We need a floor vacuum that works by itself in hotels, offices and schools, because our dealers' customers can't find evening cleaners. It has to do carpet and hard floor, right up to the skirting, at 400 m² an hour on open floor, for 2.3 hours at 230 W drawn. Use the 36 V, 7.5 Ah slide-on pack that our dealers already stock: 88 wide, 133 long, 117 mm high, 1.8 kg. It must pass a 650 mm gap (bristles may bend), turn on the spot in a 700 mm aisle and get under a 340 mm shelf. It meets 10 mm door sills and 6% ramps. I want at least 3.5 litres of room for dirt, and no more than 65 dB(A), since people will still be at their desks.

It must stop when it touches someone, reaches a stair or is picked up. Have it ready for assessment to IEC 60335-2-117. When it is switched off or flat, one person has to be able to take it down a corridor without stooping, so give them something to hold at 600 mm or higher. On stairs it gets carried: 22 kg at most with its packs, and 100 N on each hand. Dealers do the repairs, so a worn brush or a dead wheel drive must come out without stripping the machine.

We expect to sell 3,000 a year, and it should cost us under 2,200 euros to build, packs included. We are a plastics and assembly shop. There is no paint line, and I won't pay for press tools for sheet metal. Tell me early if one of these numbers can't be held.

---

## What the numbers ask for

- **Energy:** 230 W × 2.3 h = 529 Wh. One pack holds 36 × 7.5 = 270 Wh, so two are needed: 540 Wh. The bay is drawn for two at the stocked size.
- **Area:** a 350 mm roller at 0.42 m/s covers 530 m²/h, or 450 with 15% overlap.
- **Ramp on carpet:** I budget 19.1 kg with packs. With 10% assumed rolling drag, 19.1 × 9.81 × (0.06 + 0.10) = 30 N.
- **Lifting:** 19.1 × 9.81 / 2 = 94 N a hand, so the 100 N case governs.

## Turning in an aisle, reaching the skirting

The tail is a half circle of 284 mm radius about the drive axle, so it never swings out. The front has fuller corners, which hold the side brushes. The farthest corner, with its rib, is 311.5 mm from the axle's middle.

| Choice | Taken | Alternative | Why it loses |
|---|---|---|---|
| Plan | round tail, full front corners | rectangle, 580 × 577 | sweeps 818 mm; the aisle is 700 |
| | | plain circle, radius 284 | brush shafts stand 281 from the centre; their 37 mm gearboxes would stick out |
| Wheel motor | 72 mm behind the axle | in line with the axle | 115 mm of motor would run into the roller's trough |
| Gear train | 20, 30 and 36 teeth | two gears over 72.5 mm | at 1.8:1 the wheel gear is 93 mm across; the tyre is 90 |
| Tow handle | two telescopic stages | one stage | grip reaches only 430 mm |
| Sheet parts | laser and brake | press tools | ruled out by the budget |

## A cleaning head that follows the floor

The roller lies between the wheels, 26 mm ahead of the axle. Its head hangs on two pins 109 mm further forward and rides on skids. A fixed head would ground on every sill. The sole's front is a 25° ramp that lifts the head, and sloping runners ease the castors up. The head swings up by 5.5°. The skids' flats start 99 mm behind its pins, so they then clear 1 + 99 × sin 5.5° + 28 × (1 − cos 5.5°) = 10.6 mm; if they started 10 mm further forward, they would clear 9.7 and ground on a 10 mm sill. The side brushes' shafts end 14 mm above the floor. Less 2 mm of hub and 1.65 mm of screw head, that leaves 10.4 mm; shafts 1.5 mm longer would leave 8.9.

A bought 42 W motor drives the roller through a 14:40 toothed belt. Air leaves through a 38 mm spigot at 16 L/s / 1,134 mm² = 14 m/s. A rubber bellows lets the head move.

The container lifts out through the top lid. If the inlet blocks, 19 kPa on its 344 × 136 mm wall makes about 890 N, so the front and rear walls are ribbed. The blower hangs in rubber in a foam-lined chamber and exhausts through the left rear louvres.

## Grip, torque and towing

Each wheel sits on a swing arm. Its spring gives about 87 N, which is 60 N at the wheel.

| Axis | Needed | Available |
|---|---|---|
| Wheel | 15 N × 0.045 m = 0.67 N m | 0.9 N m motor × 1.8, less losses: 1.5 rated, 3 peak |
| Roller | carpet drag, to be measured | 0.1 × 40/14, less losses: 0.27 N m, 10 N at the tufts |
| Side brush | bristle drag, to be measured | 0.18 N m, 1.4 N at the tips |
| Fan | 16 L/s | bought blower, matched to its motor |

Two wheels at 60 N and 0.5 friction pull 60 N, twice the ramp's demand. The outer wheel bearing carries about 94 × 43.5/19 = 215 N, which is light work for a 6000. The acetal idler is the weak link. At rated torque its teeth carry 67 N, or 67 / (8 × 1.25 × 0.36) = 19 MPa. Peak torque doubles that, and an idler's teeth bend both ways, so its life is to be tested.

When the robot is off, a relay shorts the wheel motors as a brake. That would also fight a person towing it. A third of a turn on each wheel's knob therefore slides a dog coupling out, and the wheel runs free. The handle draws out at the rear, then hinges up at a knee that by then stands behind the shell.

## Touch, stairs and lifting

The bumper moves 8 mm on four posts and trips after 1.5 ± 0.5 mm. Four springs at 3.5 N and four switches at 2 N make 22 N. Bumper, drop and lid contacts are wired so that a broken lead stops the machine.

From 0.42 m/s, 60 N of tyre grip stops 19.1 kg in 28 mm at best; shorted motors brake less as they slow, so the real run must be measured. The front cliff sensors look 56 mm ahead of the trailing castor's contact, which leaves at most 28 mm, or 67 ms, to react. Just after reversing, the castor still points forward and only 24 mm remain, so the robot has to start slowly.

The side grips are screwed to the upturned ends of a steel tray, so the plastic skin isn't what carries the robot. With 100 N at a grip's outer edge, 57 mm outside the tray's screws, the 1.9 mm sheet sees 5,700 / 58 = 98 MPa.

## Materials and processes at 3,000 a year

| Pieces | Material | Process, and what it asks |
|---|---|---|
| Chassis, battery bay | PA6-GF30 V0 | injection moulded; walls drafted |
| Inner frame, wheel housings, drive covers, gear and belt cases, wheels, knobs, lidar collar and cap, grip bar | PA6-GF30 | injection moulded; bearing seats bored afterwards |
| Rear shell, side grips, roller core, housing and sole | ABS | injection moulded in final colour |
| Bumper, deck, lids, bezels | PC-ABS | injection moulded; bumper and lids need slides |
| Light ring | acrylic | injection moulded |
| Container, ducts, fan chamber, filter cage | PP | injection moulded |
| Tyres, side brushes, roller fins | TPU | moulded; tyres over the wheels, brushes over bristles |
| Lips, bellows, flap, fan mounts; keypad | EPDM; silicone | compression moulded |
| Pinions, axle gears, couplings, motor pulley | sintered steel | pressed; no undercuts |
| Idlers, roller pulley | acetal | injection moulded |
| Axles; roller shaft | C45; 11SMnPb30 | turned, milled, blackened |
| Tray, bumper brackets | DX51D, 1.9 mm | laser and brake |
| Handle tubes; knuckles | 304 and 6063; zinc | sawn and drilled; die-cast |
| Springs; knob bails | spring steel; 304 | coiled; bent |
| Foams, felts, sonar mesh | sheet and tube stock | die-cut or sawn |

The cost aim favours bought motors, castors, blower and lidar. It also settles the bumper brackets, which are alike above and below their middle, so one shape serves both sides.

## Wiring, assembly and dealer repairs

A motor board and the navigation computer sit on the tray. A second safety board lies under the container, behind a loose hatch. Wheel and roller cables have spare loops, so a unit can hang below the robot while it is unplugged.

Castors, brush motors and cliff sensors go on the chassis first. Then come wheel housings, handle, tray, inner frame with fan, battery bay and rear shell. The head and drives enter from below, the bumper from the front, and the container, packs and deck follow. The side brushes go on last.

For repairs, two latches free the sole and the roller without tools. A side brush has one screw. A wheel drive leaves downward after five.

## Check against the brief

| Target | Result | Verdict |
|---|---|---|
| 650 mm gap | 580 over the wheel caps; bristles bend | met |
| 700 mm turning aisle | 623 swept by the body, up to 666 with 21.5 mm more nose; bristles bend | to be checked: the switches' tolerance, the run before braking, the motors' weaker braking, the descent and any longer container may together add 17 mm to the nose at most |
| 340 mm shelf | 302 | met; a taller container must stay within the 38 left |
| 22 kg | 19.1 kg budget with packs | to be weighed; above 20.4 kg each hand takes over 100 N |
| 400 m²/h | 450 in straight lanes, turns not counted | to be tested; short lanes may fall below |
| 36 V, 230 W, 2.3 h | 540 / 230 = 2.35 h; but blower 170, roller 42, computer 10 and wheels 8 W make 230 before brushes, lidar, lights and losses | not held at full ratings: the fan must run slower, with pickup and run time tested at that setting; no reserve for ageing |
| 3.5 L | about 4 L inside, 2.2 L of it below the inlet | met as volume, not shown as room for dirt |
| 600 mm hold | 600 to 660 at the bar's middle, handle raised 62 to 80° | height met; walking room at that slope to be tested |
| 100 N a hand | tray at 98 MPa; even the softer DX52D yields at 140 | tray met; plastic grips and screw towers to be tested |
| 6% ramp | 0.67 of 1.5 N m | met with the assumed drag |
| 10 mm sill | the raised head's skids clear 10.6 at their front, the brush screws 10.4; at a square edge the wheels need 0.81 friction, and 0.5 is assumed | clearance to be tested, only 0.4 to spare; climbing not shown: tyre tread or a run-up to be worked out |
| Skirting, carpet pickup | bristles reach 44 past the caps | to be tested |
| 65 dB(A), IEC 60335-2-117 | – | noise to be tested; not ready for assessment until touch is met |
| Stop on touch, stair, lift | separate sensors for each, none for touch at the tail or flanks; bumper travel too short at full speed | touch not met; stair and lift to be tested |
| Repairs | roller, brushes and drives come out singly | met |
| 2,200 euros | served by bought units, shared brackets, no press tools | not costed; parts to be priced before release |

These trade-offs are mine:

- The bumper's remaining 6.5 mm can't absorb a 28 mm stop. The robot must be down to below 0.2 m/s before contact, and that relies on its distance sensors. They can miss a leg, so the bumper needs at least 1.5 + 28 = 29.5 mm of travel, plus 0.5 for the switches' tolerance, the run before braking, whatever the motors' weaker braking adds and 6 mm for a 6% descent, where only 60 − 11 = 49 N stops it; this lengthens the nose.
- Only about 2.2 L of the container lies below its inlet. How well dirt packs above that needs trials. Would 2.2 L between emptyings do? If not, and the trials show less than 3.5 L, the container must grow in height and length together: 1.3 L more over its 336 × 102 mm inside is 38 mm, all that the shelf leaves.
- The post behind the lidar hides about 70° to the rear. No bumper covers the tail, and the front one slides only straight back, so a flank that swings into someone may not trip it. Tail and flanks need contact strips in the stop circuit, and reversing and turning speeds that the strips can absorb.
- The handle's snap buttons should let go at an estimated 20 to 50 N, so a hard push may fold a stage in. Someone could stumble or pinch a hand: each stage needs a lock that only a hand release opens, still to be worked out.

Not yet in the model below:

- Holding up release: bumper travel, tail and flank strips, handle locks, grip on sills, fan setting, and container size until you accept 2.2 L or the trials show 3.5 L.

design.py (build123d, millimetres) builds the pieces and their assembly, and ends with product, the parts list, where each made piece names the folder of its shop programs. Its other words: bodies: what moves as one, the first standing still; joins: how the copies of a body hold; joints: a tree, each at 0 in the pose drawn; stops: copies that meet at the end of a range; couples: gears, screws, belts and cables; followers: pushed along until they touch; rolls: how it runs on the floor; springs: their two ends; cables: drawn only; order: each copy with the way it comes from, and how far; show: about six seconds of the product at work; along: threaded on before the wire is fixed; bends: pressed aside as the other moves; limbs: a latch, tab or flap that bends as part of its piece; yearly: how many are made in a year; spec: the ratings, loads, sizes and flows of such a product; drives: what moves each axis. Part 1 of 5:

FILE: design.py
"""Commercial robot vacuum, 580 mm class. It drives toward -y, +x is its left side, and the origin lies on the floor under the drive axle."""
import functools
import math

from build123d import *


# Mouldings and their screws
WALL, THIN, RIB = 3, 2.5, 2
DRAFT, DEEP_DRAFT, SHUT_OFF = 1, 0.6, 4  # the last where one half of a mould shuts on the other
GATE_RELIEF = 0.7  # room for the stub of a neighbour's gate
COVE, THIN_COVE, ROOT = WALL / 2, 1.2, 0.8  # inside radii: between walls, between thin walls, and at a rib's root
PILOT, CLEAR, BOSS = 2.8, 3.9, 8  # for tapping screws 3.5
SMALL_PILOT, SMALL_CLEAR, SMALL_BOSS = 2.3, 3.3, 6.5  # for tapping screws 2.9
M3_CLEAR, M4_CLEAR, CLINCH_HOLE = 3.4, 4.5, 5.4
GLUE, BEARING_PRESS = 0.05, 0.03  # a bonded gap; a bored seat's grip on the radius
SHEET = 1.9  # steel sheet; also its inside bend radius
SIDES = (1, -1)  # left, right

# Plan: a half circle behind the axle; side, corner and front arcs ahead of it. An offset is measured outward from this outline.
REAR_R, SIDE_R, CORNER_R, FRONT_R, NOSE = 284, 520, 210, 560, 290

# Bumper
BUMPER_END, BUMPER_GAP, BUMPER_TRAVEL, SEAM_LEAN = -55, 9, 8, 0.55  # the seam leans, for the rear shell's draft
BUMPER_LOW, BUMPER_EAVES, BUMPER_TOP, BUMPER_LIP = 14, 236, 259, -29
BUMPER_RIBS, BUMPER_RIB_OUT, BUMPER_BAND = ((25, 41), (124, 141), (218, 236)), 3, -71  # the ribs run into an upright band, which starts at this y
BUMPER_GROOVE, BUMPER_CORNER = (1.4, 0.8), (16, 10)  # under the lowest rib, wide and deep; the cut at the lower rear corners, long and high
BUMPER_GATES, BUMPER_GATE = (-130, 0, 130), (14, 2)  # under the skirt
BRUSH_NOTCH = (174, 260, 23)  # from x, to x, up to z
CORNER_EYE, SIDE_EYE = 182, 376  # along the outline from the nose
OVAL, OVAL_Z, SONAR_PITCH, SONAR_D = (56, 30), 88, 22, 16
MESH, MESH_FACE, MESH_PIN, MESH_INSET = 0.5, -1.6, (22, 3), 1.3  # the cloth in front of the sonars
POCKET, POCKET_Z, POCKET_DEEP = (38, 30, 31), 200, 17  # wide at the top, wide at the bottom, high
SLOT, SLOT_Z, SLOT_DEEP = (26, 20, 14), 156.5, 9
GUIDE_X, GUIDE_Y, GUIDE_D, GUIDE_SEAT = 95, -252, 9, -273  # the posts that the bumper slides on
BRACKET_Z, GUIDE_RISE, PEG_RISE, STOP_PAD = (37.5, 225), 64, 84, (10, 3)
BRACKET_WIDE, BRACKET_TAB, BRACKET_FLANGE = (-24, 24), 30, 24
BRACKET_NUTS = ((-9, 19), (15, 19))
BUMPER_SPRING, WHEEL_SPRING = (0.8, 12.4, 8, 30), (1.6, 14.6, 7, 44)  # wire, outside, coils, free length
SWITCH, SWITCH_FLANGE, SWITCH_TIP, SWITCH_STROKE = (9, 14, 16), (12, 17, 2), 12.5, 10  # the plunger switches; they change over 2 +-0.5 into their stroke
SWITCH_X, SWITCH_PRESSED = 15, 0.5  # one stands beside each guide post, and trips 1.5 into the bumper's travel

# Rear shell
SHELL_FRONT = BUMPER_END + BUMPER_GAP
SHELL_LOW, SHELL_TAIL, SHELL_EAVES, SHELL_TOP, SHELL_LIP = 20, 40, 237, 253, -30.5
SHELL_FLANGE, LIP_LEAN = -54, 3.2
ARCH_R, SHELL_BEVEL, BEVEL = 31, (4, 5), 4  # the bevel on its front edges, deep and long; the width of those round arch, grip and name plate
GRIP_Y, GRIP_Z, GRIP, GRIP_BACK, GRIP_SCREWS = 22, 187, (100, 35), 240, (2, 42)
GRIP_RAMP, GRIP_KNURL, GRIP_SUNK = 12, 7.5, 1.8  # the slope of its floor, the pitch of the diamonds on it, and its mouth below the shell's face
PLATE_Z, PLATE, PLATE_SUNK = 131, (98, 44), 1.5
VENT_Z, VENT_ROWS, VENT_PITCH, VENT_HIGH, VENT_X = 113, 7, 15, 4.5, ((128, 164), (172, 208))
HANDLE_WINDOW, HANDLE_WINDOW_Z = (176, 46), 79

# Deck, lids and lidar
DECK, DECK_LOW, DECK_EDGE, DECK_SUNK = 255, 244.5, -31, 248.5
RING_OUT, RING_IN, RING_FLOOR, RING_REST_LINE = -33, -53, 247, -46.5
SEAM = 0.8
LID_EDGE, LID_FRONT, LID_BACK, LID_OPEN, FLAP_OPEN = -71, -195, -27, 95, 115
RECESS_HALF, RECESS_BACK = 110, 5
FLAP_HALF, FLAP_FRONT, FLAP_LOW, TONGUE_HALF, TONGUE_BACK = 112, 166, 108.5, 37, 184
HINGE_REACH, HINGE_PIN, LUG_THICK, LUG_DEEP, CAP_PITCH = 22, 6, 5.2, 14, 18  # goosenecks under the deck
LID_LUG_X, FLAP_LUG_X = 55, 107
LID_MAGNET, FLAP_MAGNET, REED_AT = (185, -46), (90, 219.5), (145, -46)
REED_MAGNET = (REED_AT[0] - 7, REED_AT[1])  # over one end of the reed, so that its field runs along the blades
FRONT_TAB, LEDGE_SCREW, REAR_TAB = (100, -188.5), (160, -59), (105.5, 219.5)  # the deck's screws, under lid and flap
SCREEN_Y, SCREEN, SCREEN_BODY, SCREEN_GLASS = 73, (136, 75), (122, 67), 1.2
KEY_Y, KEY, KEY_PITCH, POWER_Y, POWER_D = 132, 14, 20.5, 161, 31
PANEL_Z, PANEL_SCREWS = 243.4, ((-48, 128), (48, 128), (-27, 174), (27, 174))
LIDAR_Y, LIDAR_D, LIDAR_SCREW_R, TOP = -23, 52, 17, 302
COLLAR_HALF, COLLAR_Y, COLLAR_TOP = 40, (-60, 19), 264
CAP_HALF, CAP_Y, CAP_LOW = 33, (-53, 15), 290
CAP_POSTS = ((-15, 8), (15, 8))

# Chassis
FLOOR_LOW, FLOOR, FLOOR_RIM, FLOOR_FRONT, FLOOR_REAR = 26, 29.5, 50, -13, -5
RAMP_Y, RAMP_RISE, SEAT = 150, 12, 37.5
TUNNEL_HALF, TUNNEL_Y, TUNNEL_TOP = 92, (-72, 20), 75
CASTORS, CASTOR_HEX = ((0, -222), (0, 205)), (13.2, 2.5)  # the pocket that holds the stem while its nut is tightened
RUNNER_X, RUNNER = 46.5, ((16, 5), (46, 14.5), (49, 26))  # beside each castor, from its stem and above the floor; a sill of 14 reaches the wheels as a step of 5
CLIP_AT, CLIP_REACH, CLIP_AXIS, CLIP_THICK = (48, 100), 10.5, 3.7, 2.6  # nylon P-clips 5 mm on the wheels' cables
CLIFFS, EYE = ((62, -262), (251, -64), (195, 138), (28, 262)), (18, 9, 5)  # on each side; outside the brushes' sweep, and 55 or more ahead of each wheel, both ways
HUB_AT, HUB, HUB_PITCH = (0, -138), (84, 56), (76, 48)  # the sensor board
WHEEL_GAP = (212, -50, 75)  # the floor is open from this x, between these y

# Wheel drives
AXLE_Z, TYRE_X, RIM_D, WIDTH = 45, (243, 269), 78, 580
HUB_RING, KNOB_D, CAP_D = (46, 52, 273.5), 50, 36  # the ring's bore, outside and end
KNOB_TURN, BAIL_R, BAIL_D, BAIL_X, BAIL_OPEN = 120, 22.5, 3, 280.5, 100  # the knob is turned by a bail that folds out
MODULE, PINION_TEETH, IDLER_TEETH, GEAR_TEETH, GEAR_X = 1.25, 20, 30, 36, (221, 229)
ARM_SLOPE, ARM_PIVOT, ARM_DROP, ARM_PIN = 6, 100, 6, 8
CASE_X, CASE_SPLIT, CASE_R = (214, 237.5), 231, (27.5, 20, 9)  # radii at axle, motor and pivot
CASE_SCREWS = ((-26.5, 14.5), (-26.5, -14.5), (90, 15.5), (90, -15.5))
AXLE_D, AXLE_FLATS, AXLE_END, AXLE_NOSE, CLIP_X, SHIM = 10, 8, 284, 7.5, 262, (10.06, 16, 0.5)
DOG_X, DOG_STROKE, DOG_D, DOG_HUB, DOG_WING, DOG_POCKET = (264.5, 276.3), 5, 25, 17, (23.6, 3), (13.4, 4.5)
DOG_SPRING = (0.8, 12.8, 2, 13)  # wire, outside, coils, free length
SPRING_AT, FENDER_ROOF, FENDER_BEAM = (225, 30), 96, 77
FENDER_PLAN = ((208.5, -55), (267, -55), (267, 60), (250.5, 77), (250.5, 112.5), (208.5, 112.5))
FENDER_WINDOWS = -49.8  # both its sides are open from this y
SADDLES_X = (210.8, 243.2)
FENDER_SCREWS = ((222, -62), (235, -62), (256.5, 84), (226, 119.5))
DROP_PEG, DROP_PEG_D = 46, 7  # along the arm
DROP_SWITCH = (225.5, 10, 76)  # the arm holds it pressed by 9; it opens after 7 of the 9.4 that the arm drops here
DRIVE_GAP = ((95, 51), (204, 51), (204, 19), (247.5, 19), (247.5, 109.7), (95, 109.7))  # a drive leaves downward through this
COVER_PLAN = ((83, 42), (190, 42), (190, 21), (211.5, 21), (211.5, 76), (263, 76), (263, 88), (234, 126), (83, 126))
COVER_SCREWS = ((89, 80), (197, 33), (150, 114.25))  # and the wheel housing's two rear ones

# Side brushes
BRUSH_AT, BRUSH_ARMS, BRUSH_PHASE = (205, -192), 6, 21
LONG_TUFT, SHORT_TUFT, SLEEVE_END, BRUSH_HUB_R, BRUSH_SLOPE, BRUSH_APEX = 129, 91, 64, 20, 13, 21.3
SIDE_MOTOR_TURN = 50  # its gearbox lies inboard of its shaft

# Roller head
ROLLER_Y, ROLLER_R, ROLLER_HALF, CORE_D, CORE_TWIST = -26, 27.5, 175, 30, 170
FINS_X, FIN_LONG, FIN_STUDS, FIN_STUD = (-148, 0, 148), 38, (-14, -5, 5, 14), (4, 3)
TUFT_PITCH, TUFT_HOLE, TUFT_ROWS = 12, (2.5, 3), ((90, 4.5), (270, 10.5))  # each row's angle and its first tuft; one sweeps the other's gaps
TROUGH_R, TROUGH_LOW, TROUGH_END, TROUGH_FLANGE, HEAD_FACE = 31, 9, 200, 41.5, -179
HEAD_ARM_X, HEAD_ARM, HEAD_PIVOT, HEAD_SINK, HEAD_LIFT, HEAD_TAIL = 101, 4.3, (-135, FLOOR_LOW + 3.1), 1.5, 5.5, 25
SKID_X, SKID_LOW, SOLE_RAMP, SOLE_WINDOW = 176.3, 1, (22.5, 25), (349, 53)  # the ramp's reach and slope
FRONT_LIP, REAR_LIP, LIP_BLADE, LIP_FOOT, LIP_PEGS = 6, 8.5, 1.5, (9, 1.2), range(-161, 162, 46)
LIP_NOTCHES, LIP_NOTCH = range(-145, 146, 58), 22
SOLE_HOOKS, SOLE_LATCHES, LATCH_HALF, LATCH_HIGH = (-140, 0, 140), (-140, 140), 6, 21
BELT_PITCH, BELT_W, BELT_TEETH, PULLEY_TEETH, MOTOR_PULLEY_TEETH, BELT_SLOPE = 3, 6, 75, 40, 14, 24
BELT_APART, BELT_TAKE_UP, BELT_X, BELT_LID_X, BELT_CASE_R = 70.9, 1, 194.5, 201.5, 23.7  # on the right side; x is measured outward
BELT_EARS, EAR_SPIGOT = ((35.5, -21.5), (31.5, 22), (-35, 15.5)), (6, 9)  # along and across the belt; the spigots that locate the case
EAR_BOSS, EAR_FIT, EAR_ROOM = 11, 0.1, 1  # a spigot's play where it locates, and where it must not
ROLLER_MOTOR_SCREWS = ((0, 14.5), (0, -14.5))

# Air path
BIN_HALF, BIN_Y, BIN_Z = 172, (-180, -70), (104.5, 241)
BIN_RIBS = ((-125, -75, -25, 25, 75, 125), (-130, -80, -30, 30))  # on the front and rear walls, which bear the suction
WELL_LOW, WELL_TOP, WELL_BACK = 101.5, 228, -63
WELL_PLAY = (0.1, 1.2)  # at the front ribs, which the gaskets press the container against, and at the ends
COVER_LATCH_X, COVER_LUG, COVER_GROOVE = 122, (24, 2.2), (-4.3, -0.9, 2.8)  # a lug's length and reach; the groove's offsets and depth
FLAP_STUDS, FLAP_ROOT = ((-8, 231), (8, 231)), 226
HATCH, HATCH_THICK = (104, 74), 0.8  # in the well's floor, over the sensor board
HATCH_NOTCH = (HUB_AT[0] + HATCH[0] / 2 + 4, HUB_AT[1])  # for a finger; it also clears the stub of the container's gate
WELL_SCREWS = ((-135, -158), (135, -158), (-30, -90), (30, -90))
INLET_Z, DUCT_D, DUCT_LOW, DUCT_EAR, DUCT_FOOT = 200, 43, 112, 30, 16.5
FAN_AT, FAN_D, FAN_CASE_R, FAN_CASE_END, FAN_EAR_R, FILTER = (100, 166), 92, 56, 28, 64, (110, 84, 36)
PREFILTER, CAGE_DEEP = 8, 51
FAN_FACE, FAN_SPLIT, FAN_MOTOR = -58, -52, (56, 10)  # the motor's diameter and its rear end
EXHAUST = ((FAN_CASE_END, 113.5, 154, 145, 218), (102, 112.7, 184, 144.2, 218.8), (172, 112, 214, 107, 219.6), (270, 111, 215, 106, 220.6))  # y; from x, to x; from z, to z
EXHAUST_SCREWS, FAN_LEAD_HOLE = ((97, 151), (97, 181)), 20

# Handle, packs and boards
TUBE_X, TUBE_Z, TUBE_DS, TUBE_WALLS = 68, 88.8, (25, 20, 15), (1, 1, 1.5)
TUBE_FRONT, TUBE_ENDS, INNER_FRONT, STROKES = -218, (215, 232, 256), -58, (381, 237)
BUSH_LONG, SLIDER_LONG, SLIDER_GAP, GRIP_PIN_Y = 16, 14, 8, 240
BUTTON_D, BUTTON_SEAT, BUTTON_LEG, BUTTON_ROOT = 5, 4, 27.5, 25  # a snap button's round end rests on this hole's edge, on a ramp that doesn't lock
BUTTON_SUNK = {"Carrier": 0.5, "Inner": 0.55}  # how far that edge holds the button in
KNEE_Y, KNEE_SWING, KNEE_PIN = -89, 80, 5  # drawn out, the knees stand behind the shell, and the handle swings up as a drawbar
KNUCKLE_R, KNUCKLE_CHEEK, KNUCKLE_SHOULDER, KNUCKLE_COLLAR, KNUCKLE_PLUG = 8, 4.5, 8.4, 11, 16
HANDLE_HALF, HANDLE_Y = TUBE_X + 11.5, (232, 266)
PACK, PACK_X, PACK_Y, PACK_Z = (88, 133, 117), 50, 125, 112  # 36 V 7.5 Ah slide pack
BAY_HALF, BAY_FRONT, BAY_TOP, BAY_R = 101, 112, 232, REAR_R - 7
BAY_SCREWS, SILL_SCREWS = ((-26, 137), (26, 137)), ((-91, 248), (91, 248))
LATCH_Y, LATCH_LIFT = (100, 106), 3.5  # the pack's own latch, from its front
HOOKS_Y, DOCK_SCREW = ((150, 170), (205, 225)), (26, 120.5)
TRAY_Z, TRAY_Y, TRAY_EAR_TOP = 104, (-24, 106), 200
TRAY_SCREWS, TRAY_TOWERS = ((224, -12), (224, 62)), ((-28, 94), (28, 94))
BOARD_AT, BOARD, BOARD_PITCH, BOARD_PROPS, STANDOFF = (-124, 45), (170, 110), (158, 98), ((5, 39), (-10, -49)), 10
MOTOR_PLUGS = {"right wheel": (-47, 76), "left wheel": (-47, 56), "left drop": (-47, 40), "right drop": (-47, 30), "computer": (-47, 16),
               "left data": (-61, 93), "left pack": (-76, 92), "right pack": (-94, 92), "right data": (-109, 93), "fan": (-147, 92),
               "keys": (-130, 94), "left cliff": (-165, 93), "right cliff": (-178, 93), "light": (-191, 93), "link": (-66, -3), "lid": (-84, -3),
               "roller": (-108, -2), "left brush": (-160, -3), "right brush": (-186, -3)}
HUB_PLUGS = {"link": (-18, -116), "sonars": (7, -160), "ranges": (-7, -160), "left cliffs": (35, -132), "right cliffs": (-35, -132),
             "left upper switch": (35, -147), "left lower switch": (23, -160), "right upper switch": (-35, -147), "right lower switch": (-23, -160)}
PANEL_PLUG = (-48, 150)
COMPUTER_AT, COMPUTER, COMPUTER_PITCH = (120, 70), (100, 60), (92, 52)

ALONG_X, ALONG_Y = Plane.YZ, Plane.XZ  # sketch in (y, z) and go to +x; sketch in (x, z) and go to -y
CUT = Mode.SUBTRACT
IDLER_AT = MODULE * (GEAR_TEETH + IDLER_TEETH) / 2
MOTOR_AT = IDLER_AT + MODULE * (IDLER_TEETH + PINION_TEETH) / 2
BRACKET_MID = sum(BRACKET_Z) / 2
LID_AXIS, FLAP_AXIS = LID_FRONT - HINGE_REACH, FLAP_FRONT - HINGE_REACH


# ---------------------------------------------------------------- sketches and features
def polar(r, angle, centre=(0, 0)):
    return centre[0] + r * math.cos(math.radians(angle)), centre[1] + r * math.sin(math.radians(angle))


def slope(angle):
    return math.tan(math.radians(angle))


def both_sides(*spots):
    return [(s * x, y) for s in SIDES for x, y in spots]


def polygon(points, r=0):
    """All corners are rounded by r; a point's third number rounds that corner alone."""
    with BuildSketch() as shape:
        Polygon(*[p[:2] for p in points], align=None)
        if r:
            fillet(shape.vertices(), r)
        for x, y, radius in [p for p in points if len(p) > 2]:
            fillet(shape.vertices().sort_by_distance((x, y, 0))[0], radius)
    return shape.sketch


def span(x0, x1, y0, y1, r=0):
    (x0, x1), (y0, y1) = sorted((x0, x1)), sorted((y0, y1))
    return polygon([(x0, y0), (x1, y0), (x1, y1), (x0, y1)], r)


def patch(size, at=(0, 0), r=0, grow=0):
    w, h = size[0] / 2 + grow, size[1] / 2 + grow
    return span(at[0] - w, at[0] + w, at[1] - h, at[1] + h, r)


def disc(d, *spots):
    with BuildSketch() as shape:
        with Locations(*(spots or [(0, 0)])):
            Circle(d / 2)
    return shape.sketch


def stadium(long, wide, at=(0, 0), turn=0):
    with BuildSketch() as shape:
        with Locations(at):
            SlotOverall(long, wide, rotation=turn)
    return shape.sketch


def pear(r0, r1, apart):
    """Two circles on the x axis and the tangents between them."""
    a = math.degrees(math.acos((r0 - r1) / apart))
    with BuildSketch() as shape:
        with BuildLine():
            ThreePointArc(polar(r0, a), (-r0, 0), polar(r0, -a))
            Line(polar(r0, -a), polar(r1, -a, (apart, 0)))
            ThreePointArc(polar(r1, -a, (apart, 0)), (apart + r1, 0), polar(r1, a, (apart, 0)))
            Line(polar(r1, a, (apart, 0)), polar(r0, a))
        make_face()
    return shape.sketch


def flatted(d, flat):
    """A round with one flat, on +x, that far from its axis."""
    return disc(d) & span(-d, flat, -d, d)


def tapered(sketch, z0, z1, draft=DRAFT, on=Plane.XY):
    """The sketch at z0, extruded to z1 and narrowing on the way."""
    solid = extrude(sketch, abs(z1 - z0), dir=(0, 0, 1), taper=draft, mode=Mode.PRIVATE)
    return on * Pos(0, 0, z0) * (solid if z1 > z0 else solid.mirror(Plane.XY))


def cupped(sketch, z0, z1, r, draft=DRAFT):
    """A tapered solid whose far edges are rounded: the outside of a tub, or the room in it."""
    with BuildPart(mode=Mode.PRIVATE) as cup:
        add(tapered(sketch, z0, z1, draft))
        fillet(cup.faces().sort_by(Axis.Z)[-1 if z1 > z0 else 0].edges(), r)
    return cup.part


def roots(part, z):
    """The edges at that height in which the last feature meets what was there."""
    return part.edges(Select.NEW).filter_by(lambda edge: all(abs((edge @ t).Z - z) < 0.01 for t in (0, 0.5, 1)))


def pad(sketch, z0, z1, draft=DRAFT, mode=Mode.ADD, on=Plane.XY):
    add(tapered(sketch, z0, z1, draft, on), mode=mode)


def pocket(sketch, z0, z1, draft=DRAFT, on=Plane.XY):
    pad(sketch, z0, z1, draft, CUT, on)


def posts(spots, d, z0, z1, draft=DRAFT, mode=Mode.ADD, on=Plane.XY):
    """Round bosses, d across at z0, narrowing toward z1."""
    high, way = abs(z1 - z0), math.copysign(1, z1 - z0)
    planes = [Plane((x, y, z0), z_dir=(0, 0, way)) for x, y in spots]
    add([on * (Solid.make_cone(d / 2, d / 2 - high * slope(draft), high, p) if draft else Solid.make_cylinder(d / 2, high, p)) for p in planes], mode=mode)


def holes(spots, d, z0, z1, draft=0, on=Plane.XY):
    posts(spots, d, z0, z1, draft, CUT, on)


def pilots(spots, d, z0, z1, on=Plane.XY):
    """Cored holes for tapping screws."""
    holes(spots, d, z0, z1, 0.5, on)


def spun(points, on=Plane.XY):
    """The profile of (radius, height) points revolved about the plane's normal."""
    return on * revolve(Plane.XZ * polygon(points), Axis.Z, mode=Mode.PRIVATE)


def turn(points, mode=Mode.ADD, on=Plane.XY):
    add(spun(points, on), mode=mode)


def blend(rows, on=Plane.XY):
    """A ruled solid through (sketch, height) rows."""
    return on * loft([Pos(0, 0, z) * sketch for sketch, z in rows], ruled=True, mode=Mode.PRIVATE)


def ring(bore, outside, z0, z1):
    with BuildPart() as part:
        turn([(bore / 2, z0), (outside / 2, z0), (outside / 2, z1), (bore / 2, z1)])
    return part.part


def place(origin, z_dir=(0, 0, 1), x_dir=None):
    return Plane(origin=origin, x_dir=x_dir, z_dir=z_dir).location


# ---------------------------------------------------------------- the plan
@functools.cache
def arcs():
    """(centre, radius, from, to) of the outline's arcs on the left side, from the nose to the tail."""
    side, front = (REAR_R - SIDE_R, 0), (0, FRONT_R - NOSE)
    a, b, apart = SIDE_R - CORNER_R, FRONT_R - CORNER_R, math.dist(side, front)
    rear_end = math.degrees(math.atan2(front[1], -side[0]) - math.acos((a * a + apart * apart - b * b) / (2 * a * apart)))
    corner = polar(a, rear_end, side)
    front_end = math.degrees(math.atan2(corner[1] - front[1], corner[0]))
    return (front, FRONT_R, -90, front_end), (corner, CORNER_R, front_end, rear_end), (side, SIDE_R, rear_end, 0), ((0, 0), REAR_R, 0, 90)


def all_arcs():
    front, corner, side, rear = arcs()
    right = [((-c[0], c[1]), r, 180 - b, 180 - a) for c, r, a, b in (side, corner)]
    return [(*front[:2], -180 - front[3], front[3]), corner, side, (*rear[:3], 180), *right]


@functools.cache
def plan(offset):
    with BuildSketch() as outline:
        with BuildLine():
            for centre, r, a, b in all_arcs():
                CenterArc(centre, r + offset, a, b - a)
        make_face()
    return outline.sketch


def around(profile, skip=()):
    """The profile of (offset, z) points carried round the outline; skip names the arcs that are left out, 0 being the front one and 3 the rear one."""
    lengths = []
    for k, (centre, r, a, b) in enumerate(all_arcs()):
        if k not in skip:
            section = Plane.XZ * polygon([(r + o, *rest) for o, *rest in profile])
            lengths.append(Pos(*centre) * Rot(0, 0, a) * revolve(section, Axis.Z, b - a, mode=Mode.PRIVATE).solid())
    return lengths[0].fuse(*lengths[1:])


def station(along, offset=0, z=0):
    """The plane that touches the outline so far from the nose (negative on the right side); its normal points outward and its y up."""
    left, side = abs(along), math.copysign(1, along)
    for centre, r, a, b in arcs():
        if left <= r * math.radians(b - a):
            angle = a + math.degrees(left / r)
            (x, y), (nx, ny) = polar(r + offset, angle, centre), polar(1, angle)
            return Plane((side * x, y, z), x_dir=(-ny, side * nx, 0), z_dir=(side * nx, ny, 0))
        left -= r * math.radians(b - a)


def on_ring(*alongs):
    return both_sides(*[tuple(station(s, RING_REST_LINE).origin)[:2] for s in alongs])


DECK_RESTS = on_ring(150, 345)  # under the light ring
LED_LINE, LED_WIDE = -39, 6
LED_FEED, LED_SLOT = station(-640, LED_LINE), (11, 6.5)  # the strip's lead passes here with its plug
FRONT_EYES = (0, CORNER_EYE, -CORNER_EYE)
KEYS = [((k - 1.5) * KEY_PITCH, KEY_Y) for k in range(4)]
KEYPAD_FEET = both_sides((KEY_PITCH, KEY_Y - 7), (39, KEY_Y + 7), (17, POWER_Y + 16))
LIDAR_SCREWS = [polar(LIDAR_SCREW_R, a, (0, LIDAR_Y)) for a in (30, 150, 270)]
LID_CAPS, FLAP_CAPS = both_sides((LID_LUG_X + 6.7, LID_AXIS)), both_sides((FLAP_LUG_X - 6.7, FLAP_AXIS))
HEAD_CAPS = both_sides((HEAD_ARM_X + 11, HEAD_PIVOT[0]))
HINGE_SEAT = DECK_SUNK - HINGE_PIN / 2 - 0.1
FINGER_TIP = GUIDE_Y - SWITCH_TIP + SWITCH_PRESSED
GUIDE_POSTS = both_sides(*[(GUIDE_X, BRACKET_MID + s * GUIDE_RISE) for s in SIDES])
STOP_PEGS = both_sides(*[(GUIDE_X, BRACKET_MID + s * PEG_RISE) for s in SIDES])
BRACKET_SCREWS = both_sides(*[(GUIDE_X + x, GUIDE_Y + y) for x, y in BRACKET_NUTS])
FINGERS = both_sides(*[(GUIDE_X + SWITCH_X, BRACKET_MID + s * GUIDE_RISE) for s in SIDES])


def cap_screws(caps):
    return [(x, y + s * CAP_PITCH / 2) for x, y in caps for s in SIDES]


# ---------------------------------------------------------------- bumper
def oval(grow=0, upright=False):
    return stadium(OVAL[0] + 2 * grow, OVAL[1] + 2 * grow, turn=90 * upright)


def trapezoid(size, grow=0):
    top, bottom, high = size[0] / 2 + grow, size[1] / 2 + grow, size[2] / 2 + grow
    return polygon([(-bottom, -high), (bottom, -high), (top, high), (-top, high)], size[2] / 8 + grow)


def bumper_windows():
    """Each window's plane, its outline by how much it is grown, and how far its bevel drops."""
    return [*[(station(s, 0, OVAL_Z), oval, 0) for s in FRONT_EYES],
            *[(station(s, 0, POCKET_Z), functools.partial(trapezoid, POCKET), 1.5) for s in FRONT_EYES],
            *[(station(s * SIDE_EYE, 0, OVAL_Z), functools.partial(oval, upright=True), 1.5) for s in SIDES],
            *[(station(s * SIDE_EYE, 0, SLOT_Z), functools.partial(trapezoid, SLOT), 0) for s in SIDES]]


def behind(y, deep=400):
    """A slab behind the leaning seam that passes through y at half height."""
    rise = 160 * slope(SEAM_LEAN)
    return tapered(polygon([(y - rise, -20), (y - rise + deep, -20), (y + rise + deep, 300), (y + rise, 300)]), -320, 320, 0, ALONG_X)


def bumper_inside():
    """The inner face's section, from the skirt to the lip; it is hollowed behind the ribs."""
    hollows = [p for low, high in BUMPER_RIBS for p in ((-WALL, low), (-1.3, low + 3), (-1.3, high - 6), (-WALL, high - 3))]
    return [(-WALL, BUMPER_LOW), *hollows, (-WALL, BUMPER_EAVES - 0.7, COVE), (BUMPER_LIP, BUMPER_TOP - 2.9)]


def cheeks(y, run):
    """What lies behind a slanted line on each side, which crosses the outline at y and goes back by run for each millimetre outward."""
    side = [(REAR_R - 34, y - 30 * run), (REAR_R + 26, y + 30 * run), (REAR_R + 26, 60)]
    return tapered(polygon(side + [(-x, y) for x, y in side[::-1]]), 0, 300, 0)


def bumper_corner():
    long, high = BUMPER_CORNER
    return tapered(polygon([(BUMPER_END - 4 * long, BUMPER_LOW - 3 * high), (BUMPER_END + long, BUMPER_LOW - 3 * high), (BUMPER_END + long, BUMPER_LOW + 2 * high)]), -320, 320, 0, ALONG_X)


def band_hollow():
    """The inner face is hollowed behind the upright band too"""
    low, high = BUMPER_RIBS[0][0], BUMPER_EAVES
    return around([(-WALL - 1, low + 5), (-1.2, low + 6), (-1.2, high - 10), (-WALL - 1, high - 9)], skip=[3]) & cheeks(BUMPER_BAND + 4, 1)


def at_gates(profile, wide):
    return around(profile, skip=range(1, 6)) & tapered(Sketch([patch((wide, 100), (x, -NOSE)) for x in BUMPER_GATES]), -20, 40, 0)


def make_bumper():
    (wide, deep), lowest = BUMPER_GROOVE, BUMPER_RIBS[0][0]
    groove = [(0, lowest - wide), (-deep, lowest - wide + 0.3), (-deep, lowest - 0.3), (0, lowest)]
    seam = [(0, BUMPER_EAVES + 0.7), (-1.2, BUMPER_EAVES + 0.8), (-1.3, BUMPER_EAVES + 1.7)]
    raised = lambda low, high: around([(-0.5, low + 0.5), (0, low), (BUMPER_RIB_OUT, low + 4),
                                       *([(BUMPER_RIB_OUT, high - 1.5), seam[0]] if high == BUMPER_EAVES else [(BUMPER_RIB_OUT, high - 4), (0, high)]), (-0.5, high - 0.5)], skip=[3])
    with BuildPart() as bumper:
        add(around([(0, BUMPER_LOW + 0.5), *groove, *seam, (BUMPER_LIP, BUMPER_TOP)] + bumper_inside()[::-1], skip=[3]))
        for low, high in BUMPER_RIBS:
            add(raised(low, high) - cheeks(BUMPER_BAND + 6, 0))
        add((raised(lowest, BUMPER_EAVES) & cheeks(BUMPER_BAND, 1)) - cheeks(BUMPER_END, -2))
        add(band_hollow(), mode=CUT)
        add(behind(BUMPER_END), mode=CUT)
        add(bumper_corner(), mode=CUT)
        x0, x1, high = BRUSH_NOTCH
        for s in SIDES:  # the side brushes sweep out through the skirt
            pocket(polygon([(s * x0, 5), (s * x1, 5), (s * (x1 - 2), high), (s * (x0 + 5), high)]), 270, 120, 0, ALONG_Y)
        for plane, outline, drop in bumper_windows():
            pocket(outline(0.1), -8, 2, 0, plane)
            add(blend([(outline(0.1), -2.2), (Pos(0, -drop) * outline(4), 1)], plane), mode=CUT)
            if plane.origin.X:  # eased the way that its steel leaves
                way = (math.copysign(1, plane.origin.X), 0, 0) if abs(plane.z_dir.X) > 0.7 else (0, -1, 0)
                extrude(plane * Pos(0, 0, -4) * outline(0.08), 6, dir=way, mode=CUT)
        add(at_gates([(-WALL, BUMPER_LOW), (-0.8, BUMPER_LOW), (-0.8, BUMPER_LOW + 1), (-WALL, BUMPER_LOW + 1)], BUMPER_GATE[0] + 4))  # flats for the gates
        # guide posts with their spring seats, the pegs that end the travel on rubber pads, and the fingers that work the switches
        root = NOSE - 9.6
        posts(GUIDE_POSTS, GUIDE_D + 0.4, root, -GUIDE_Y - SHEET, 0.5, on=ALONG_Y)
        for x, z in GUIDE_POSTS:
            pad(patch((RIB, 15), (x, z)), root, -GUIDE_SEAT, on=ALONG_Y)
            pad(patch((15, RIB), (x, z)), root, -GUIDE_SEAT, on=ALONG_Y)
        pilots(GUIDE_POSTS, PILOT, -GUIDE_Y - SHEET, root - 4, on=ALONG_Y)
        posts(STOP_PEGS, BOSS, root, BUMPER_TRAVEL + STOP_PAD[1] - GUIDE_Y, 0.5, on=ALONG_Y)
        pilots(STOP_PEGS, 4, BUMPER_TRAVEL + STOP_PAD[1] - GUIDE_Y, root - 3, on=ALONG_Y)
        for spot in FINGERS:
            for size in ((RIB, 10), (7, RIB)):
                pad(patch(size, spot), root - 2.8, -FINGER_TIP, on=ALONG_Y)
    return bumper.part


def make_sonar_bezel():
    with BuildPart() as bezel:
        pad(oval(0.05), -1.5, -7.5, 0.5)
        pocket(oval(0.1 - MESH_INSET) - disc(MESH_PIN[1], *both_sides((MESH_PIN[0], 0))), -1.5, MESH_FACE - MESH - GLUE, 0)
        pocket(oval(-RIB), -7.5, -4)
        holes(both_sides((SONAR_PITCH / 2, 0)), SONAR_D + 2 * GLUE, 0, -5)
    return bezel.part


def make_sonar_mesh():
    with BuildPart() as mesh:
        pad(oval(-MESH_INSET) - disc(MESH_PIN[1] + 0.2, *both_sides((MESH_PIN[0], 0))), 0, MESH, 0)
    return mesh.part


def sensor_cup(size, deep, cove=0):
    """A pocket with a sloping sill; a range sensor looks out through the eye in its back."""
    back = size[2] * 0.45
    rise = size[2] - back - 3
    ramp = polygon([(-size[2] / 2 + 1, -1.7), (-size[2] / 2 + 1 + rise, -deep - 0.5), (-size[2] / 2 + 1 + rise, -deep - RIB - 0.5),
                    (-size[2], -deep - RIB - 0.5), (-size[2], -1.7)])
    with BuildPart() as cup:
        pad(trapezoid(size, 0.05), -1.5, -deep - RIB, 0.5)
        pocket(trapezoid(size, -1.5), -1.5, -deep, 0.5)
        add(tapered(ramp, -30, 30, 0, ALONG_X) & tapered(trapezoid(size, -0.7), -1, -deep - 1, 0.5))
        if cove:  # where the walls meet sill and back
            floors = cup.faces().filter_by(lambda face: face.normal_at().Z > 0.3 and face.center().Z < -2)
            fillet([edge for face in floors for edge in face.edges() if edge.center().Z < -WALL and (abs(edge.center().X) > 1 or edge.center().Y > rise / 2)], cove)
        add(Pos(0, 0, -3) * tapered(ramp, -30, 30, 0, ALONG_X), mode=CUT)
        pocket(stadium(10, 4, (0, size[2] / 2 - back / 2 - 1.2)), -deep + 1, -deep - 4, 0)
    return cup.part


def make_pocket_bezel():
    return sensor_cup(POCKET, POCKET_DEEP, ROOT)


def make_slot_bezel():
    return sensor_cup(SLOT, SLOT_DEEP)


# ---------------------------------------------------------------- rear shell
def lean(z):
    """The shell's offset at that height: it has draft."""
    return -(z - SHELL_LOW) * slope(DEEP_DRAFT)


def shell_body(inset, low, high):
    return spun([(0, low), (REAR_R + lean(low) - inset, low), (REAR_R + lean(high) - inset, high), (0, high)])


def flap_gap(grow, low):
    """The battery flap's place in the shell's wall, seen from behind."""
    half = FLAP_HALF + grow
    return tapered(polygon([(-half + 1.6, low), (half - 1.6, low), (half + 0.1, 260), (-half - 0.1, 260)]), -100, -320, 0, ALONG_Y)


def side_plane(side, z):
    """Looks along x at the grip and the name plate."""
    return Plane((0, GRIP_Y, z), x_dir=(0, side, 0), z_dir=(side, 0, 0))


def vents():
    return [stadium(x1 - x0, VENT_HIGH, (s * (x0 + x1) / 2, VENT_Z + k * VENT_PITCH)) for s in SIDES for x0, x1 in VENT_X for k in range(VENT_ROWS)]


def recess(side, z, size, deep):
    """A field sunk in the shell's side, with a bevel all round."""
    low, high, r = z - size[1] / 2, z + size[1] / 2, REAR_R + lean(z)
    band = spun([(REAR_R + lean(low) - deep, low), (REAR_R + lean(low) + deep, low - 2 * BEVEL), (REAR_R + lean(high) + deep, high + 2 * BEVEL), (REAR_R + lean(high) - deep, high)])
    ends = [(GRIP_Y + s * (size[0] / 2 + k * BEVEL), r + (k - 1) * deep) for s, k in ((-1, -1), (-1, 6), (1, 6), (1, -1))]
    ends = [(side * math.sqrt(radius ** 2 - y * y), y) for y, radius in ends]
    return band & tapered(polygon([*ends[:2], (side * (r + 20), GRIP_Y), *ends[2:]]), low - 20, high + 20, 0)


def front_bevels(inset=0):
    """What the bevels take off the shell's two front edges, which lean with the shell and its seam."""
    (deep, long), x = SHELL_BEVEL, REAR_R - 2 - inset
    corner = lambda s, z: Pos(s * lean(z), SHELL_FRONT + (z - 140) * slope(SEAM_LEAN)) * polygon([(s * (x - 2 * deep), -long), (s * (x + 2 * deep), -long), (s * (x + 2 * deep), 3 * long)])
    return [blend([(corner(s, z), z) for z in (0, SHELL_TOP)]) for s in SIDES]


def arch(grow=0):
    r = ARCH_R + grow
    return disc(2 * r, (0, AXLE_Z + 1)) + polygon([(-r, AXLE_Z + 1), (-r - 1, 0), (r + 1, 0), (r, AXLE_Z + 1)])


def shell_inside():
    """The inner face's section, from the flange down to the skirt."""
    return [(SHELL_LIP + 2.3, DECK_LOW - WALL), (SHELL_LIP + 2.8, SHELL_TOP - 4.3, ROOT), (lean(SHELL_EAVES) - WALL, SHELL_EAVES - 1.6, COVE), (-WALL, SHELL_LOW)]


def lip_edge():
    """The inner edge of the lip behind the seam."""
    return [(-9.5 - (DECK_LOW - WALL - SHELL_LOW) * slope(LIP_LEAN), DECK_LOW - WALL), (-9.5, SHELL_LOW)]


def tail_cut():
    """The tail is cut up, to clear ramps."""
    return tapered(polygon([(-10, SHELL_LOW), (130, SHELL_TAIL - 6), (300, SHELL_TAIL), (400, SHELL_TAIL), (400, 0), (-10, 0)]), -400, 400, 0, ALONG_X)


def sill_outline():
    return span(6 - BAY_HALF, BAY_HALF - 6, SILL_SCREWS[0][1] - 6, 290)


def make_rear_shell():
    eaves = lean(SHELL_EAVES)
    section = [(0, SHELL_LOW), (eaves, SHELL_EAVES), (SHELL_LIP + 1, SHELL_TOP), (SHELL_LIP, SHELL_TOP), (SHELL_LIP - 0.15, DECK_LOW),
               (SHELL_FLANGE, DECK_LOW), (SHELL_FLANGE, DECK_LOW - WALL), *shell_inside()]
    with BuildPart() as shell:
        add(around(section, skip=[0, 1, 5]))
        lip = [(-1, SHELL_LOW), (eaves - 1, SHELL_EAVES - 0.5), (SHELL_LIP + 1.5, SHELL_TOP - 2.5), (SHELL_LIP + 1.5, DECK_LOW - WALL), *lip_edge()]
        add([around(lip, skip=[0, 1, 3, 5]) & edge for edge in (behind(SHELL_FRONT - 1, 3), *front_bevels(WALL + 1))])  # the front edge turns in
        add(behind(SHELL_FRONT - 200, 200), mode=CUT)
        add(front_bevels(), mode=CUT)
        add(tail_cut(), mode=CUT)
        pocket(arch(), -300, 300, 0, ALONG_X)
        for s in SIDES:
            add(blend([(arch(), s * (REAR_R - 2.8)), (arch(1.5 * BEVEL), s * (REAR_R + 1.2))], ALONG_X), mode=CUT)
            pocket(patch(GRIP, r=5, grow=0.1), 260, 290, 0, side_plane(s, GRIP_Z))
            add(recess(s, GRIP_Z, (GRIP[0] + 1, GRIP[1] + 1), GRIP_SUNK), mode=CUT)
            add(recess(s, PLATE_Z, (PLATE[0] + 1.4, PLATE[1] + 1), PLATE_SUNK), mode=CUT)
        pocket(Sketch(vents()), -150, -290, 0, ALONG_Y)
        add(flap_gap(SEAM, FLAP_LOW - 1), mode=CUT)
        # sill under the packs, the handle's window, an open notch for the LED strip's lead
        add(tapered(sill_outline(), WELL_LOW + WALL, FLAP_LOW - 1, 0) & shell_body(1, 100, 110))
        holes(SILL_SCREWS, CLEAR, 100, 110)
        pocket(patch(HANDLE_WINDOW, (0, HANDLE_WINDOW_Z), 8), -250, -290, 0, ALONG_Y)
        pocket(span(-7, 7, DECK_LOW - WALL - 0.1, DECK_LOW + 1), LED_SLOT[1] / 2 + 0.5, -20, 0, LED_FEED)
    return shell.part


def grip_floor(rise=0):
    """The grip's floor slopes up toward its back."""
    return Plane((REAR_R - 10, 0, THIN + 0.3 - GRIP[1] / 2), x_dir=(1, 0, -slope(GRIP_RAMP)), z_dir=(slope(GRIP_RAMP), 0, 1)).offset(rise)


def make_left_grip():
    """Built along x about the middle of its window."""
    on, centre = ALONG_X, Pos(0, -GRIP_Y, -GRIP_Z)
    with BuildPart() as grip:
        pad(patch(GRIP, r=5, grow=0.05), REAR_R, GRIP_BACK, 0.5, on=on)
        add(grip_floor(-THIN) * Box(200, 200, 40, align=(Align.CENTER, Align.CENTER, Align.MAX), mode=Mode.PRIVATE), mode=CUT)
        room = tapered(patch(GRIP, r=3, grow=-THIN), REAR_R, GRIP_BACK + WALL, 0.5, on)
        room &= grip_floor() * Box(200, 200, 40, align=(Align.CENTER, Align.CENTER, Align.MIN), mode=Mode.PRIVATE)
        add(room.solid().fillet(THIN_COVE, room.faces().sort_by(Axis.X)[0].edges() + room.faces().sort_by(Axis.Z)[0].edges().filter_by(lambda edge: abs(edge.center().Y) > 1)), mode=CUT)
        spots = [(-5 - row * GRIP_KNURL / 2, (k - row % 2 / 2) * GRIP_KNURL) for row in range(6) for k in range(row % 2 - 5, 6)]
        diamond = blend([(Rot(0, 0, 45) * patch((5.2, 5.2)), -0.1), (Rot(0, 0, 45) * patch((1, 1)), 0.4)])
        add([grip_floor() * Pos(*at) * diamond for at in spots])
        add(centre * shell_body(GRIP_SUNK, 150, 220), mode=Mode.INTERSECT)
        holes([(y - GRIP_Y, 0) for y in GRIP_SCREWS], M4_CLEAR, GRIP_BACK - 1, GRIP_BACK + 5, on=on)
    return grip.part


def make_right_grip():
    with BuildPart() as grip:
        add(make_left_grip().mirror(Plane.YZ))
    return grip.part


def make_name_plate():
    """Built along x; it follows the shell's curve."""
    with BuildPart() as plate:
        add(shell_body(0, 100, 160) - shell_body(PLATE_SUNK - GLUE, 90, 170))
        pad(patch(PLATE, (0, PLATE_Z), 3), 270, 290, 0, Mode.INTERSECT, ALONG_X)
    return plate.part


# ---------------------------------------------------------------- deck and lids
def collar_outline(grow=0, half=COLLAR_HALF, ends=COLLAR_Y):
    half, front, back = half + grow, ends[0] - grow, ends[1] + grow
    nose, tail = 17 + 0.6 * grow, 7 + 0.6 * grow
    return polygon([(half - nose, front), (half, front + nose), (half, back - tail), (half - tail, back), (tail - half, back), (-half, back - tail),
                    (-half, front + nose), (nose - half, front)], 8 + grow)


def lid_outline(grow=0):
    with BuildSketch() as outline:
        add(plan(LID_EDGE + grow) & span(-300, 300, LID_FRONT - 1.5 * grow, LID_BACK + grow))
        fillet(outline.vertices().group_by(Axis.Y)[0], 30)
        fillet(outline.vertices().group_by(Axis.Y)[-1], 6 + grow)
    return outline.sketch


def flap_outline(grow=0):
    front, half, tongue, notch = FLAP_FRONT - 1.5 * grow, FLAP_HALF + grow, TONGUE_HALF - grow, TONGUE_BACK - grow
    return polygon([(half, front), (half, 300), (-half, 300), (-half, front), (-tongue - 1, front), (2 - tongue, notch), (tongue - 2, notch), (tongue + 1, front)], 4)


def sunk_outline(grow=0):
    """The floor that the lid rests on, and the finger recess behind it."""
    band = plan(LID_EDGE + SEAM + grow) & span(-300, 300, COLLAR_Y[0] - 4 - grow, LID_BACK + SEAM + grow)
    return band + span(-RECESS_HALF - grow, RECESS_HALF + grow, -45, RECESS_BACK + grow, 4 + grow)


def front_tabs():
    """They hang from the deck and reach in under the lid's front edge."""
    x, y = FRONT_TAB
    return [tapered(span(s * (x - 7.3), s * (x + 7.3), LID_FRONT - 1.5 * SEAM - WALL, y + 5.8), DECK - WALL, DECK_LOW, SHUT_OFF) for s in SIDES]

def over_front_tabs():
    return [tapered(patch((20, 20), (x, LID_FRONT - 1.5 * SEAM + 9.9)), DECK - WALL, RING_FLOOR) for x, y in both_sides(FRONT_TAB)]


def rear_tabs(grow=0):
    """They reach in under the flap."""
    y = REAR_TAB[1]
    return [span(s * (FLAP_MAGNET[0] - 6 - grow), s * (FLAP_HALF + 2), y - 6.5 - grow, y + 6 + grow) for s in SIDES]


def make_deck():
    under = DECK - WALL
    with BuildPart() as deck:
        pad(plan(RING_IN - 1), under, DECK, 0)
        add(around([(DECK_EDGE, DECK_LOW), (DECK_EDGE - 0.1, 250.6), (RING_OUT + 0.1, 251.6), (RING_OUT, RING_FLOOR), (RING_IN + 3.1, RING_FLOOR),
                    (RING_IN + 2.8, RING_FLOOR - GATE_RELIEF),
                    (RING_IN, RING_FLOOR - GATE_RELIEF), (RING_IN - 0.15, DECK), (RING_IN - THIN, DECK), (RING_IN - THIN + 0.2, DECK_LOW)]))  # the light ring's channel
        pad(sunk_outline(THIN), under + 1, DECK_SUNK - WALL)
        add(tapered(sunk_outline(0.15), DECK, DECK_SUNK) - tapered(collar_outline(1.1), DECK_SUNK, DECK), mode=CUT)
        pocket(collar_outline(-1.5), DECK_SUNK - WALL, under)
        pocket(lid_outline(SEAM) & span(-300, 300, -300, COLLAR_Y[0] - 4), 240, 260, 0)
        pocket(flap_outline(SEAM + 0.2), DECK + 1, 240, DEEP_DRAFT)
        pocket(patch(SCREEN, (0, SCREEN_Y), 1, 0.2), DECK - SCREEN_GLASS - GLUE, 260, 0)
        pocket(patch(SCREEN_BODY, (0, SCREEN_Y), 1, 0.5), 250, 260, 0)
        pocket(Sketch([patch((KEY, KEY), at, 2.3, 0.3) for at in KEYS]) + disc(POWER_D + 0.6, (0, POWER_Y)), 250, 260, 0)
        # tabs for the screws, stiffening ribs, hinge saddles, bosses and holes
        add([tab - over for tab, over in zip(front_tabs(), over_front_tabs())])
        pad(Sketch(rear_tabs()), DECK_LOW, RING_FLOOR, 0)
        for s in SIDES:
            for y in (30, 70, BAY_FRONT + WALL / 2):
                pad(span(s * 76, s * (math.sqrt((REAR_R + RING_IN) ** 2 - y * y) - 4), y - 0.9, y + 0.9), under + 0.5, DECK_LOW + 1)
        for x, y in LID_CAPS + FLAP_CAPS:
            pad(patch((7, 15), (x, y)), under + 0.5, HINGE_SEAT)
        posts(cap_screws(LID_CAPS + FLAP_CAPS), SMALL_BOSS, under + 0.5, HINGE_SEAT)
        for x, y in LID_CAPS + FLAP_CAPS:
            pocket(patch((9, HINGE_PIN + 0.3), (x, y)), HINGE_SEAT, HINGE_SEAT + HINGE_PIN + 0.2, 0.5)
        pilots(cap_screws(LID_CAPS + FLAP_CAPS), SMALL_PILOT, HINGE_SEAT, DECK - 1.6)
        posts(PANEL_SCREWS, SMALL_BOSS, under + 0.5, PANEL_Z + 1.6)
        pilots(PANEL_SCREWS, SMALL_PILOT, PANEL_Z, DECK - 1.4)
        holes(both_sides(FRONT_TAB, LEDGE_SCREW, REAR_TAB), CLEAR, 240, 250)
        holes(LIDAR_SCREWS + list(CAP_POSTS), M3_CLEAR, 250, 260)
        holes([(0, LIDAR_Y)], 14, 250, 260)
        pocket(span(-LED_SLOT[0] / 2, LED_SLOT[0] / 2, 240, RING_FLOOR + 1), LED_SLOT[1] / 2, -LED_SLOT[1] / 2, 0, LED_FEED)
        holes(both_sides(LID_MAGNET), 6.1, DECK_SUNK - 1.7, 250)
        holes(both_sides(FLAP_MAGNET), 6.1, RING_FLOOR - 1.3, 250)
    return deck.part


def make_light_ring():
    out, inner, leg = RING_OUT - 0.25, RING_IN + 0.25, 2.4
    with BuildPart() as light:
        add(around([(out, RING_FLOOR), (out - 0.1, 251.6), (out - 2.5, 253.8), (out - 6, DECK), (inner + 0.1, DECK), (inner, RING_FLOOR),
                    (inner + leg, RING_FLOOR), (inner + leg + 0.15, DECK - WALL),
                    (out - 6.3, DECK - WALL), (out - leg - 0.1, 250.2), (out - leg, RING_FLOOR)]))
        pocket(span(-FLAP_HALF - SEAM, FLAP_HALF + SEAM, 100, 300), 240, 260, 0)
    return light.part


def gooseneck(x, axis, way, swing):
    """A hinge lug that reaches under the deck; its pin points that way along x, and its arm meets the deck after that swing."""
    inner, outer, top, hub = HINGE_REACH + 0.2, HINGE_REACH + LUG_DEEP, DECK - WALL + 0.5 - DECK_SUNK, HINGE_PIN / 2 + 0.2
    with BuildSketch() as side:
        with BuildLine():
            Polyline((inner, 0), (inner + 0.1, top), (outer + 0.1, top), (outer, 0))
            RadiusArc((outer, 0), polar(outer, -25 - swing), outer)
            Line(polar(outer, -25 - swing), polar(hub, -110 - swing))
            ThreePointArc(*[polar(hub, a - swing) for a in (-110, 170, 89)])
            Line(polar(hub, 89 - swing), polar(inner, 9 - swing))
            RadiusArc(polar(inner, 9 - swing), (inner, 0), -inner)
        make_face()
    add(tapered(Pos(axis, DECK_SUNK) * side.sketch, x - 3, x + 3, 0, ALONG_X) & tapered(patch((LUG_THICK, 100), (x, axis)), DECK, 205, DEEP_DRAFT))
    posts([(axis, DECK_SUNK)], HINGE_PIN, x, x + way * 10, 0, on=ALONG_X)


def make_lid():
    under = DECK - WALL
    with BuildPart() as lid:
        pad(lid_outline() - collar_outline(1 + SEAM), under, DECK, 0)
        # ribs, hinge lugs and magnet seats
        for s in SIDES:
            pad(span(s * 50, s * 172, -41, -39), under + 0.5, DECK_SUNK)
            pad(span(s * 119, s * 121, -180, -40), under + 0.5, DECK_SUNK + 0.5)
            gooseneck(s * LID_LUG_X, LID_AXIS, s, LID_OPEN)
        for y, half in ((-85, 190), (-150, 165)):
            pad(span(-half, half, y - 1, y + 1), under + 0.5, DECK_SUNK + 0.5)
        holes([*both_sides(LID_MAGNET), REED_MAGNET], 6.1, under - 1, under + 1.1)
    return lid.part


def flap_notch():
    return polygon([(-32, FLAP_LOW - 1), (32, FLAP_LOW - 1), (24, FLAP_LOW + 12), (-24, FLAP_LOW + 12)])


def make_battery_flap():
    edge = REAR_R + lean(SHELL_EAVES)
    with BuildPart() as flap:
        turn([(150, DECK), (REAR_R - 35, DECK), (edge, SHELL_EAVES), (REAR_R + lean(FLAP_LOW), FLAP_LOW), (REAR_R + lean(FLAP_LOW) - WALL, FLAP_LOW),
              (edge - WALL, SHELL_EAVES - 1.6, COVE), (REAR_R - 35.8, DECK - WALL), (150, DECK - WALL)])
        pad(flap_outline(), 100, 260, 0, Mode.INTERSECT)
        add(flap_gap(0, 100), mode=Mode.INTERSECT)
        # finger notch, hinge lugs and magnet seats
        pocket(flap_notch(), -260, -290, 0, ALONG_Y)
        for s in SIDES:
            gooseneck(s * FLAP_LUG_X, FLAP_AXIS, -s, FLAP_OPEN)
            pad(patch((RIB, 11), (s * (FLAP_MAGNET[0] + 8), FLAP_MAGNET[1])), DECK - WALL + 0.5, RING_FLOOR)  # it rests on the deck's tab
        posts(both_sides(FLAP_MAGNET), 9, DECK - 1, DECK - WALL - 2)
        holes(both_sides(FLAP_MAGNET), 6.1, RING_FLOOR, DECK - WALL)
    return flap.part


def make_hinge_cap():
    with BuildPart() as cap:
        pad(stadium(CAP_PITCH + 7.5, 7.5, turn=90), 0, -WALL, 0)
        holes(cap_screws([(0, 0)]), SMALL_CLEAR, 0, -WALL)
    return cap.part


def make_lidar_collar():
    with BuildPart() as collar:
        add(blend([(collar_outline(), DECK), (collar_outline(-0.4), DECK + 2.5), (collar_outline(-4.5), COLLAR_TOP)]))
        add(blend([(collar_outline(-THIN), DECK), (collar_outline(-2.8), DECK + 1.8), (collar_outline(-5.6), COLLAR_TOP - THIN)]), mode=CUT)
        fillet(collar.edges().filter_by_position(Axis.Z, COLLAR_TOP - THIN - 0.01, COLLAR_TOP - THIN + 0.01), THIN_COVE)
        posts(CAP_POSTS, BOSS, COLLAR_TOP - 1, DECK)
        posts(CAP_POSTS, BOSS - 0.2, COLLAR_TOP - 1, CAP_LOW)
        pad(span(-24, 24, 10, 13.2, 1), COLLAR_TOP - 1, CAP_LOW)  # the post behind the scanner
        for x, y in CAP_POSTS:  # fins that take a push on the cap
            pad(span(x - 1.6, x + 1.6, 1, y), COLLAR_TOP - 1, CAP_LOW)
        holes(CAP_POSTS, SMALL_CLEAR + 0.6, DECK, COLLAR_TOP - 1, 0.6)
        holes(CAP_POSTS, SMALL_CLEAR + 0.6, CAP_LOW, COLLAR_TOP - 1, 0.6)
        holes([(0, LIDAR_Y)], LIDAR_D + 3, DECK, COLLAR_TOP)
    return collar.part


def make_lidar_cap():
    rows = lambda *levels: [(collar_outline(grow, CAP_HALF, CAP_Y), z) for grow, z in levels]
    with BuildPart() as cap:
        add(blend(rows((0, CAP_LOW), (-1.8, TOP - 1.2), (-3, TOP))))
        add(cupped(collar_outline(-THIN, CAP_HALF, CAP_Y), CAP_LOW, TOP - THIN, THIN_COVE, 9.5), mode=CUT)
        posts(CAP_POSTS, SMALL_BOSS, TOP - 1, CAP_LOW)
        for x, y in CAP_POSTS:  # ribs, which stand on the collar's fins
            pad(span(x - 1, x + 1, 0, y), TOP - 1, CAP_LOW)
            pad(span(x - 0.9, x + 0.9, CAP_Y[0] + 8, 2), TOP - 1, CAP_LOW + 4.5)
        pilots(CAP_POSTS, SMALL_PILOT, CAP_LOW, TOP - RIB)
    return cap.part


def make_keypad():
    base, top = DECK - WALL, DECK + 0.8
    with BuildPart() as keys:
        pad(span(-42, 42, KEY_Y - 10, KEY_Y + 10, 3) + span(-20, 20, KEY_Y, POWER_Y + 19, 3), base - 1, base, 0)
        pad(Sketch([patch((KEY, KEY), at, 2) for at in KEYS]), base, top)
        posts([(0, POWER_Y)], POWER_D, base, top)
        chamfer(keys.edges().group_by(Axis.Z)[-1], 0.5)
        turn([(11.5, top + 1), (11.5, top - 0.5), (12.7, top - 0.5), (12.7, top + 1)], CUT, Plane((0, POWER_Y, 0)))
        posts(KEYS + [(0, POWER_Y)], 4, base - 0.5, PANEL_Z + 1.6 + 5.45)  # they stand over the tact switches
        posts(KEYPAD_FEET, 4.4, base - 0.5, PANEL_Z + 1.6)  # and these on the board
    return keys.part


# ---------------------------------------------------------------- chassis
ARM_PIN_AT = polar(ARM_PIVOT, ARM_SLOPE, (0, AXLE_Z))
SIDE_MOTOR_SCREWS = ((13.423, 0.75), (-13.423, 0.75), (0, -22.5))  # three of the gearbox's six
CASTOR_HIGH, CASTOR_ROOM = 49, 84
CRADLES_Y = ((TUBE_FRONT - 2.7, TUBE_FRONT + 24), (TUBE_ENDS[0] - 24, TUBE_ENDS[0] + 2.7))
DRIVE_MOTOR_AT = polar(MOTOR_AT, ARM_SLOPE, (0, AXLE_Z))
CLIP_BOSSES, CLIP_SEAT = both_sides((CLIP_AT[0] + CLIP_REACH, CLIP_AT[1])), DRIVE_MOTOR_AT[1] - CLIP_AXIS
FLOOR_RIBS = ((9, 204, 113, 115.5), (45, 202, 47.5, 50), (45, 216, 158, 160.5), (84, 172, 203, 205.5), (84, 180, -181, -178.5), (38, 126, -204, -201.5),
              (8, 10.5, 22, 163), (44, 46.5, 22, 160), (124, 126.5, 114, 244), (124, 126.5, -203.5, -124))  # from x, to x, from y, to y; on each side


def corners(at, pitch):
    return [(at[0] + a * pitch[0] / 2, at[1] + b * pitch[1] / 2) for a in SIDES for b in SIDES]


def side_motor_at(side):
    return place((side * BRUSH_AT[0], BRUSH_AT[1], FLOOR), (0, 0, -1), (*polar(1, side * SIDE_MOTOR_TURN), 0))


def side_motor_screws():
    return [tuple((side_motor_at(s) * Pos(*at)).position)[:2] for s in SIDES for at in SIDE_MOTOR_SCREWS]


def under_floor(rise=0):
    """All that lies below the chassis floor, which ramps up toward the tail."""
    low = FLOOR_LOW + rise
    return tapered(polygon([(-400, low), (RAMP_Y, low), (RAMP_Y + 260, low + 2 * RAMP_RISE), (RAMP_Y + 260, -40), (-400, -40)]), -400, 400, 0, ALONG_X)


def floor_rise(y):
    return max(y - RAMP_Y, 0) * RAMP_RISE / 130


def cliff_seat(y):
    return round(FLOOR + floor_rise(y + EYE[1]), 1)
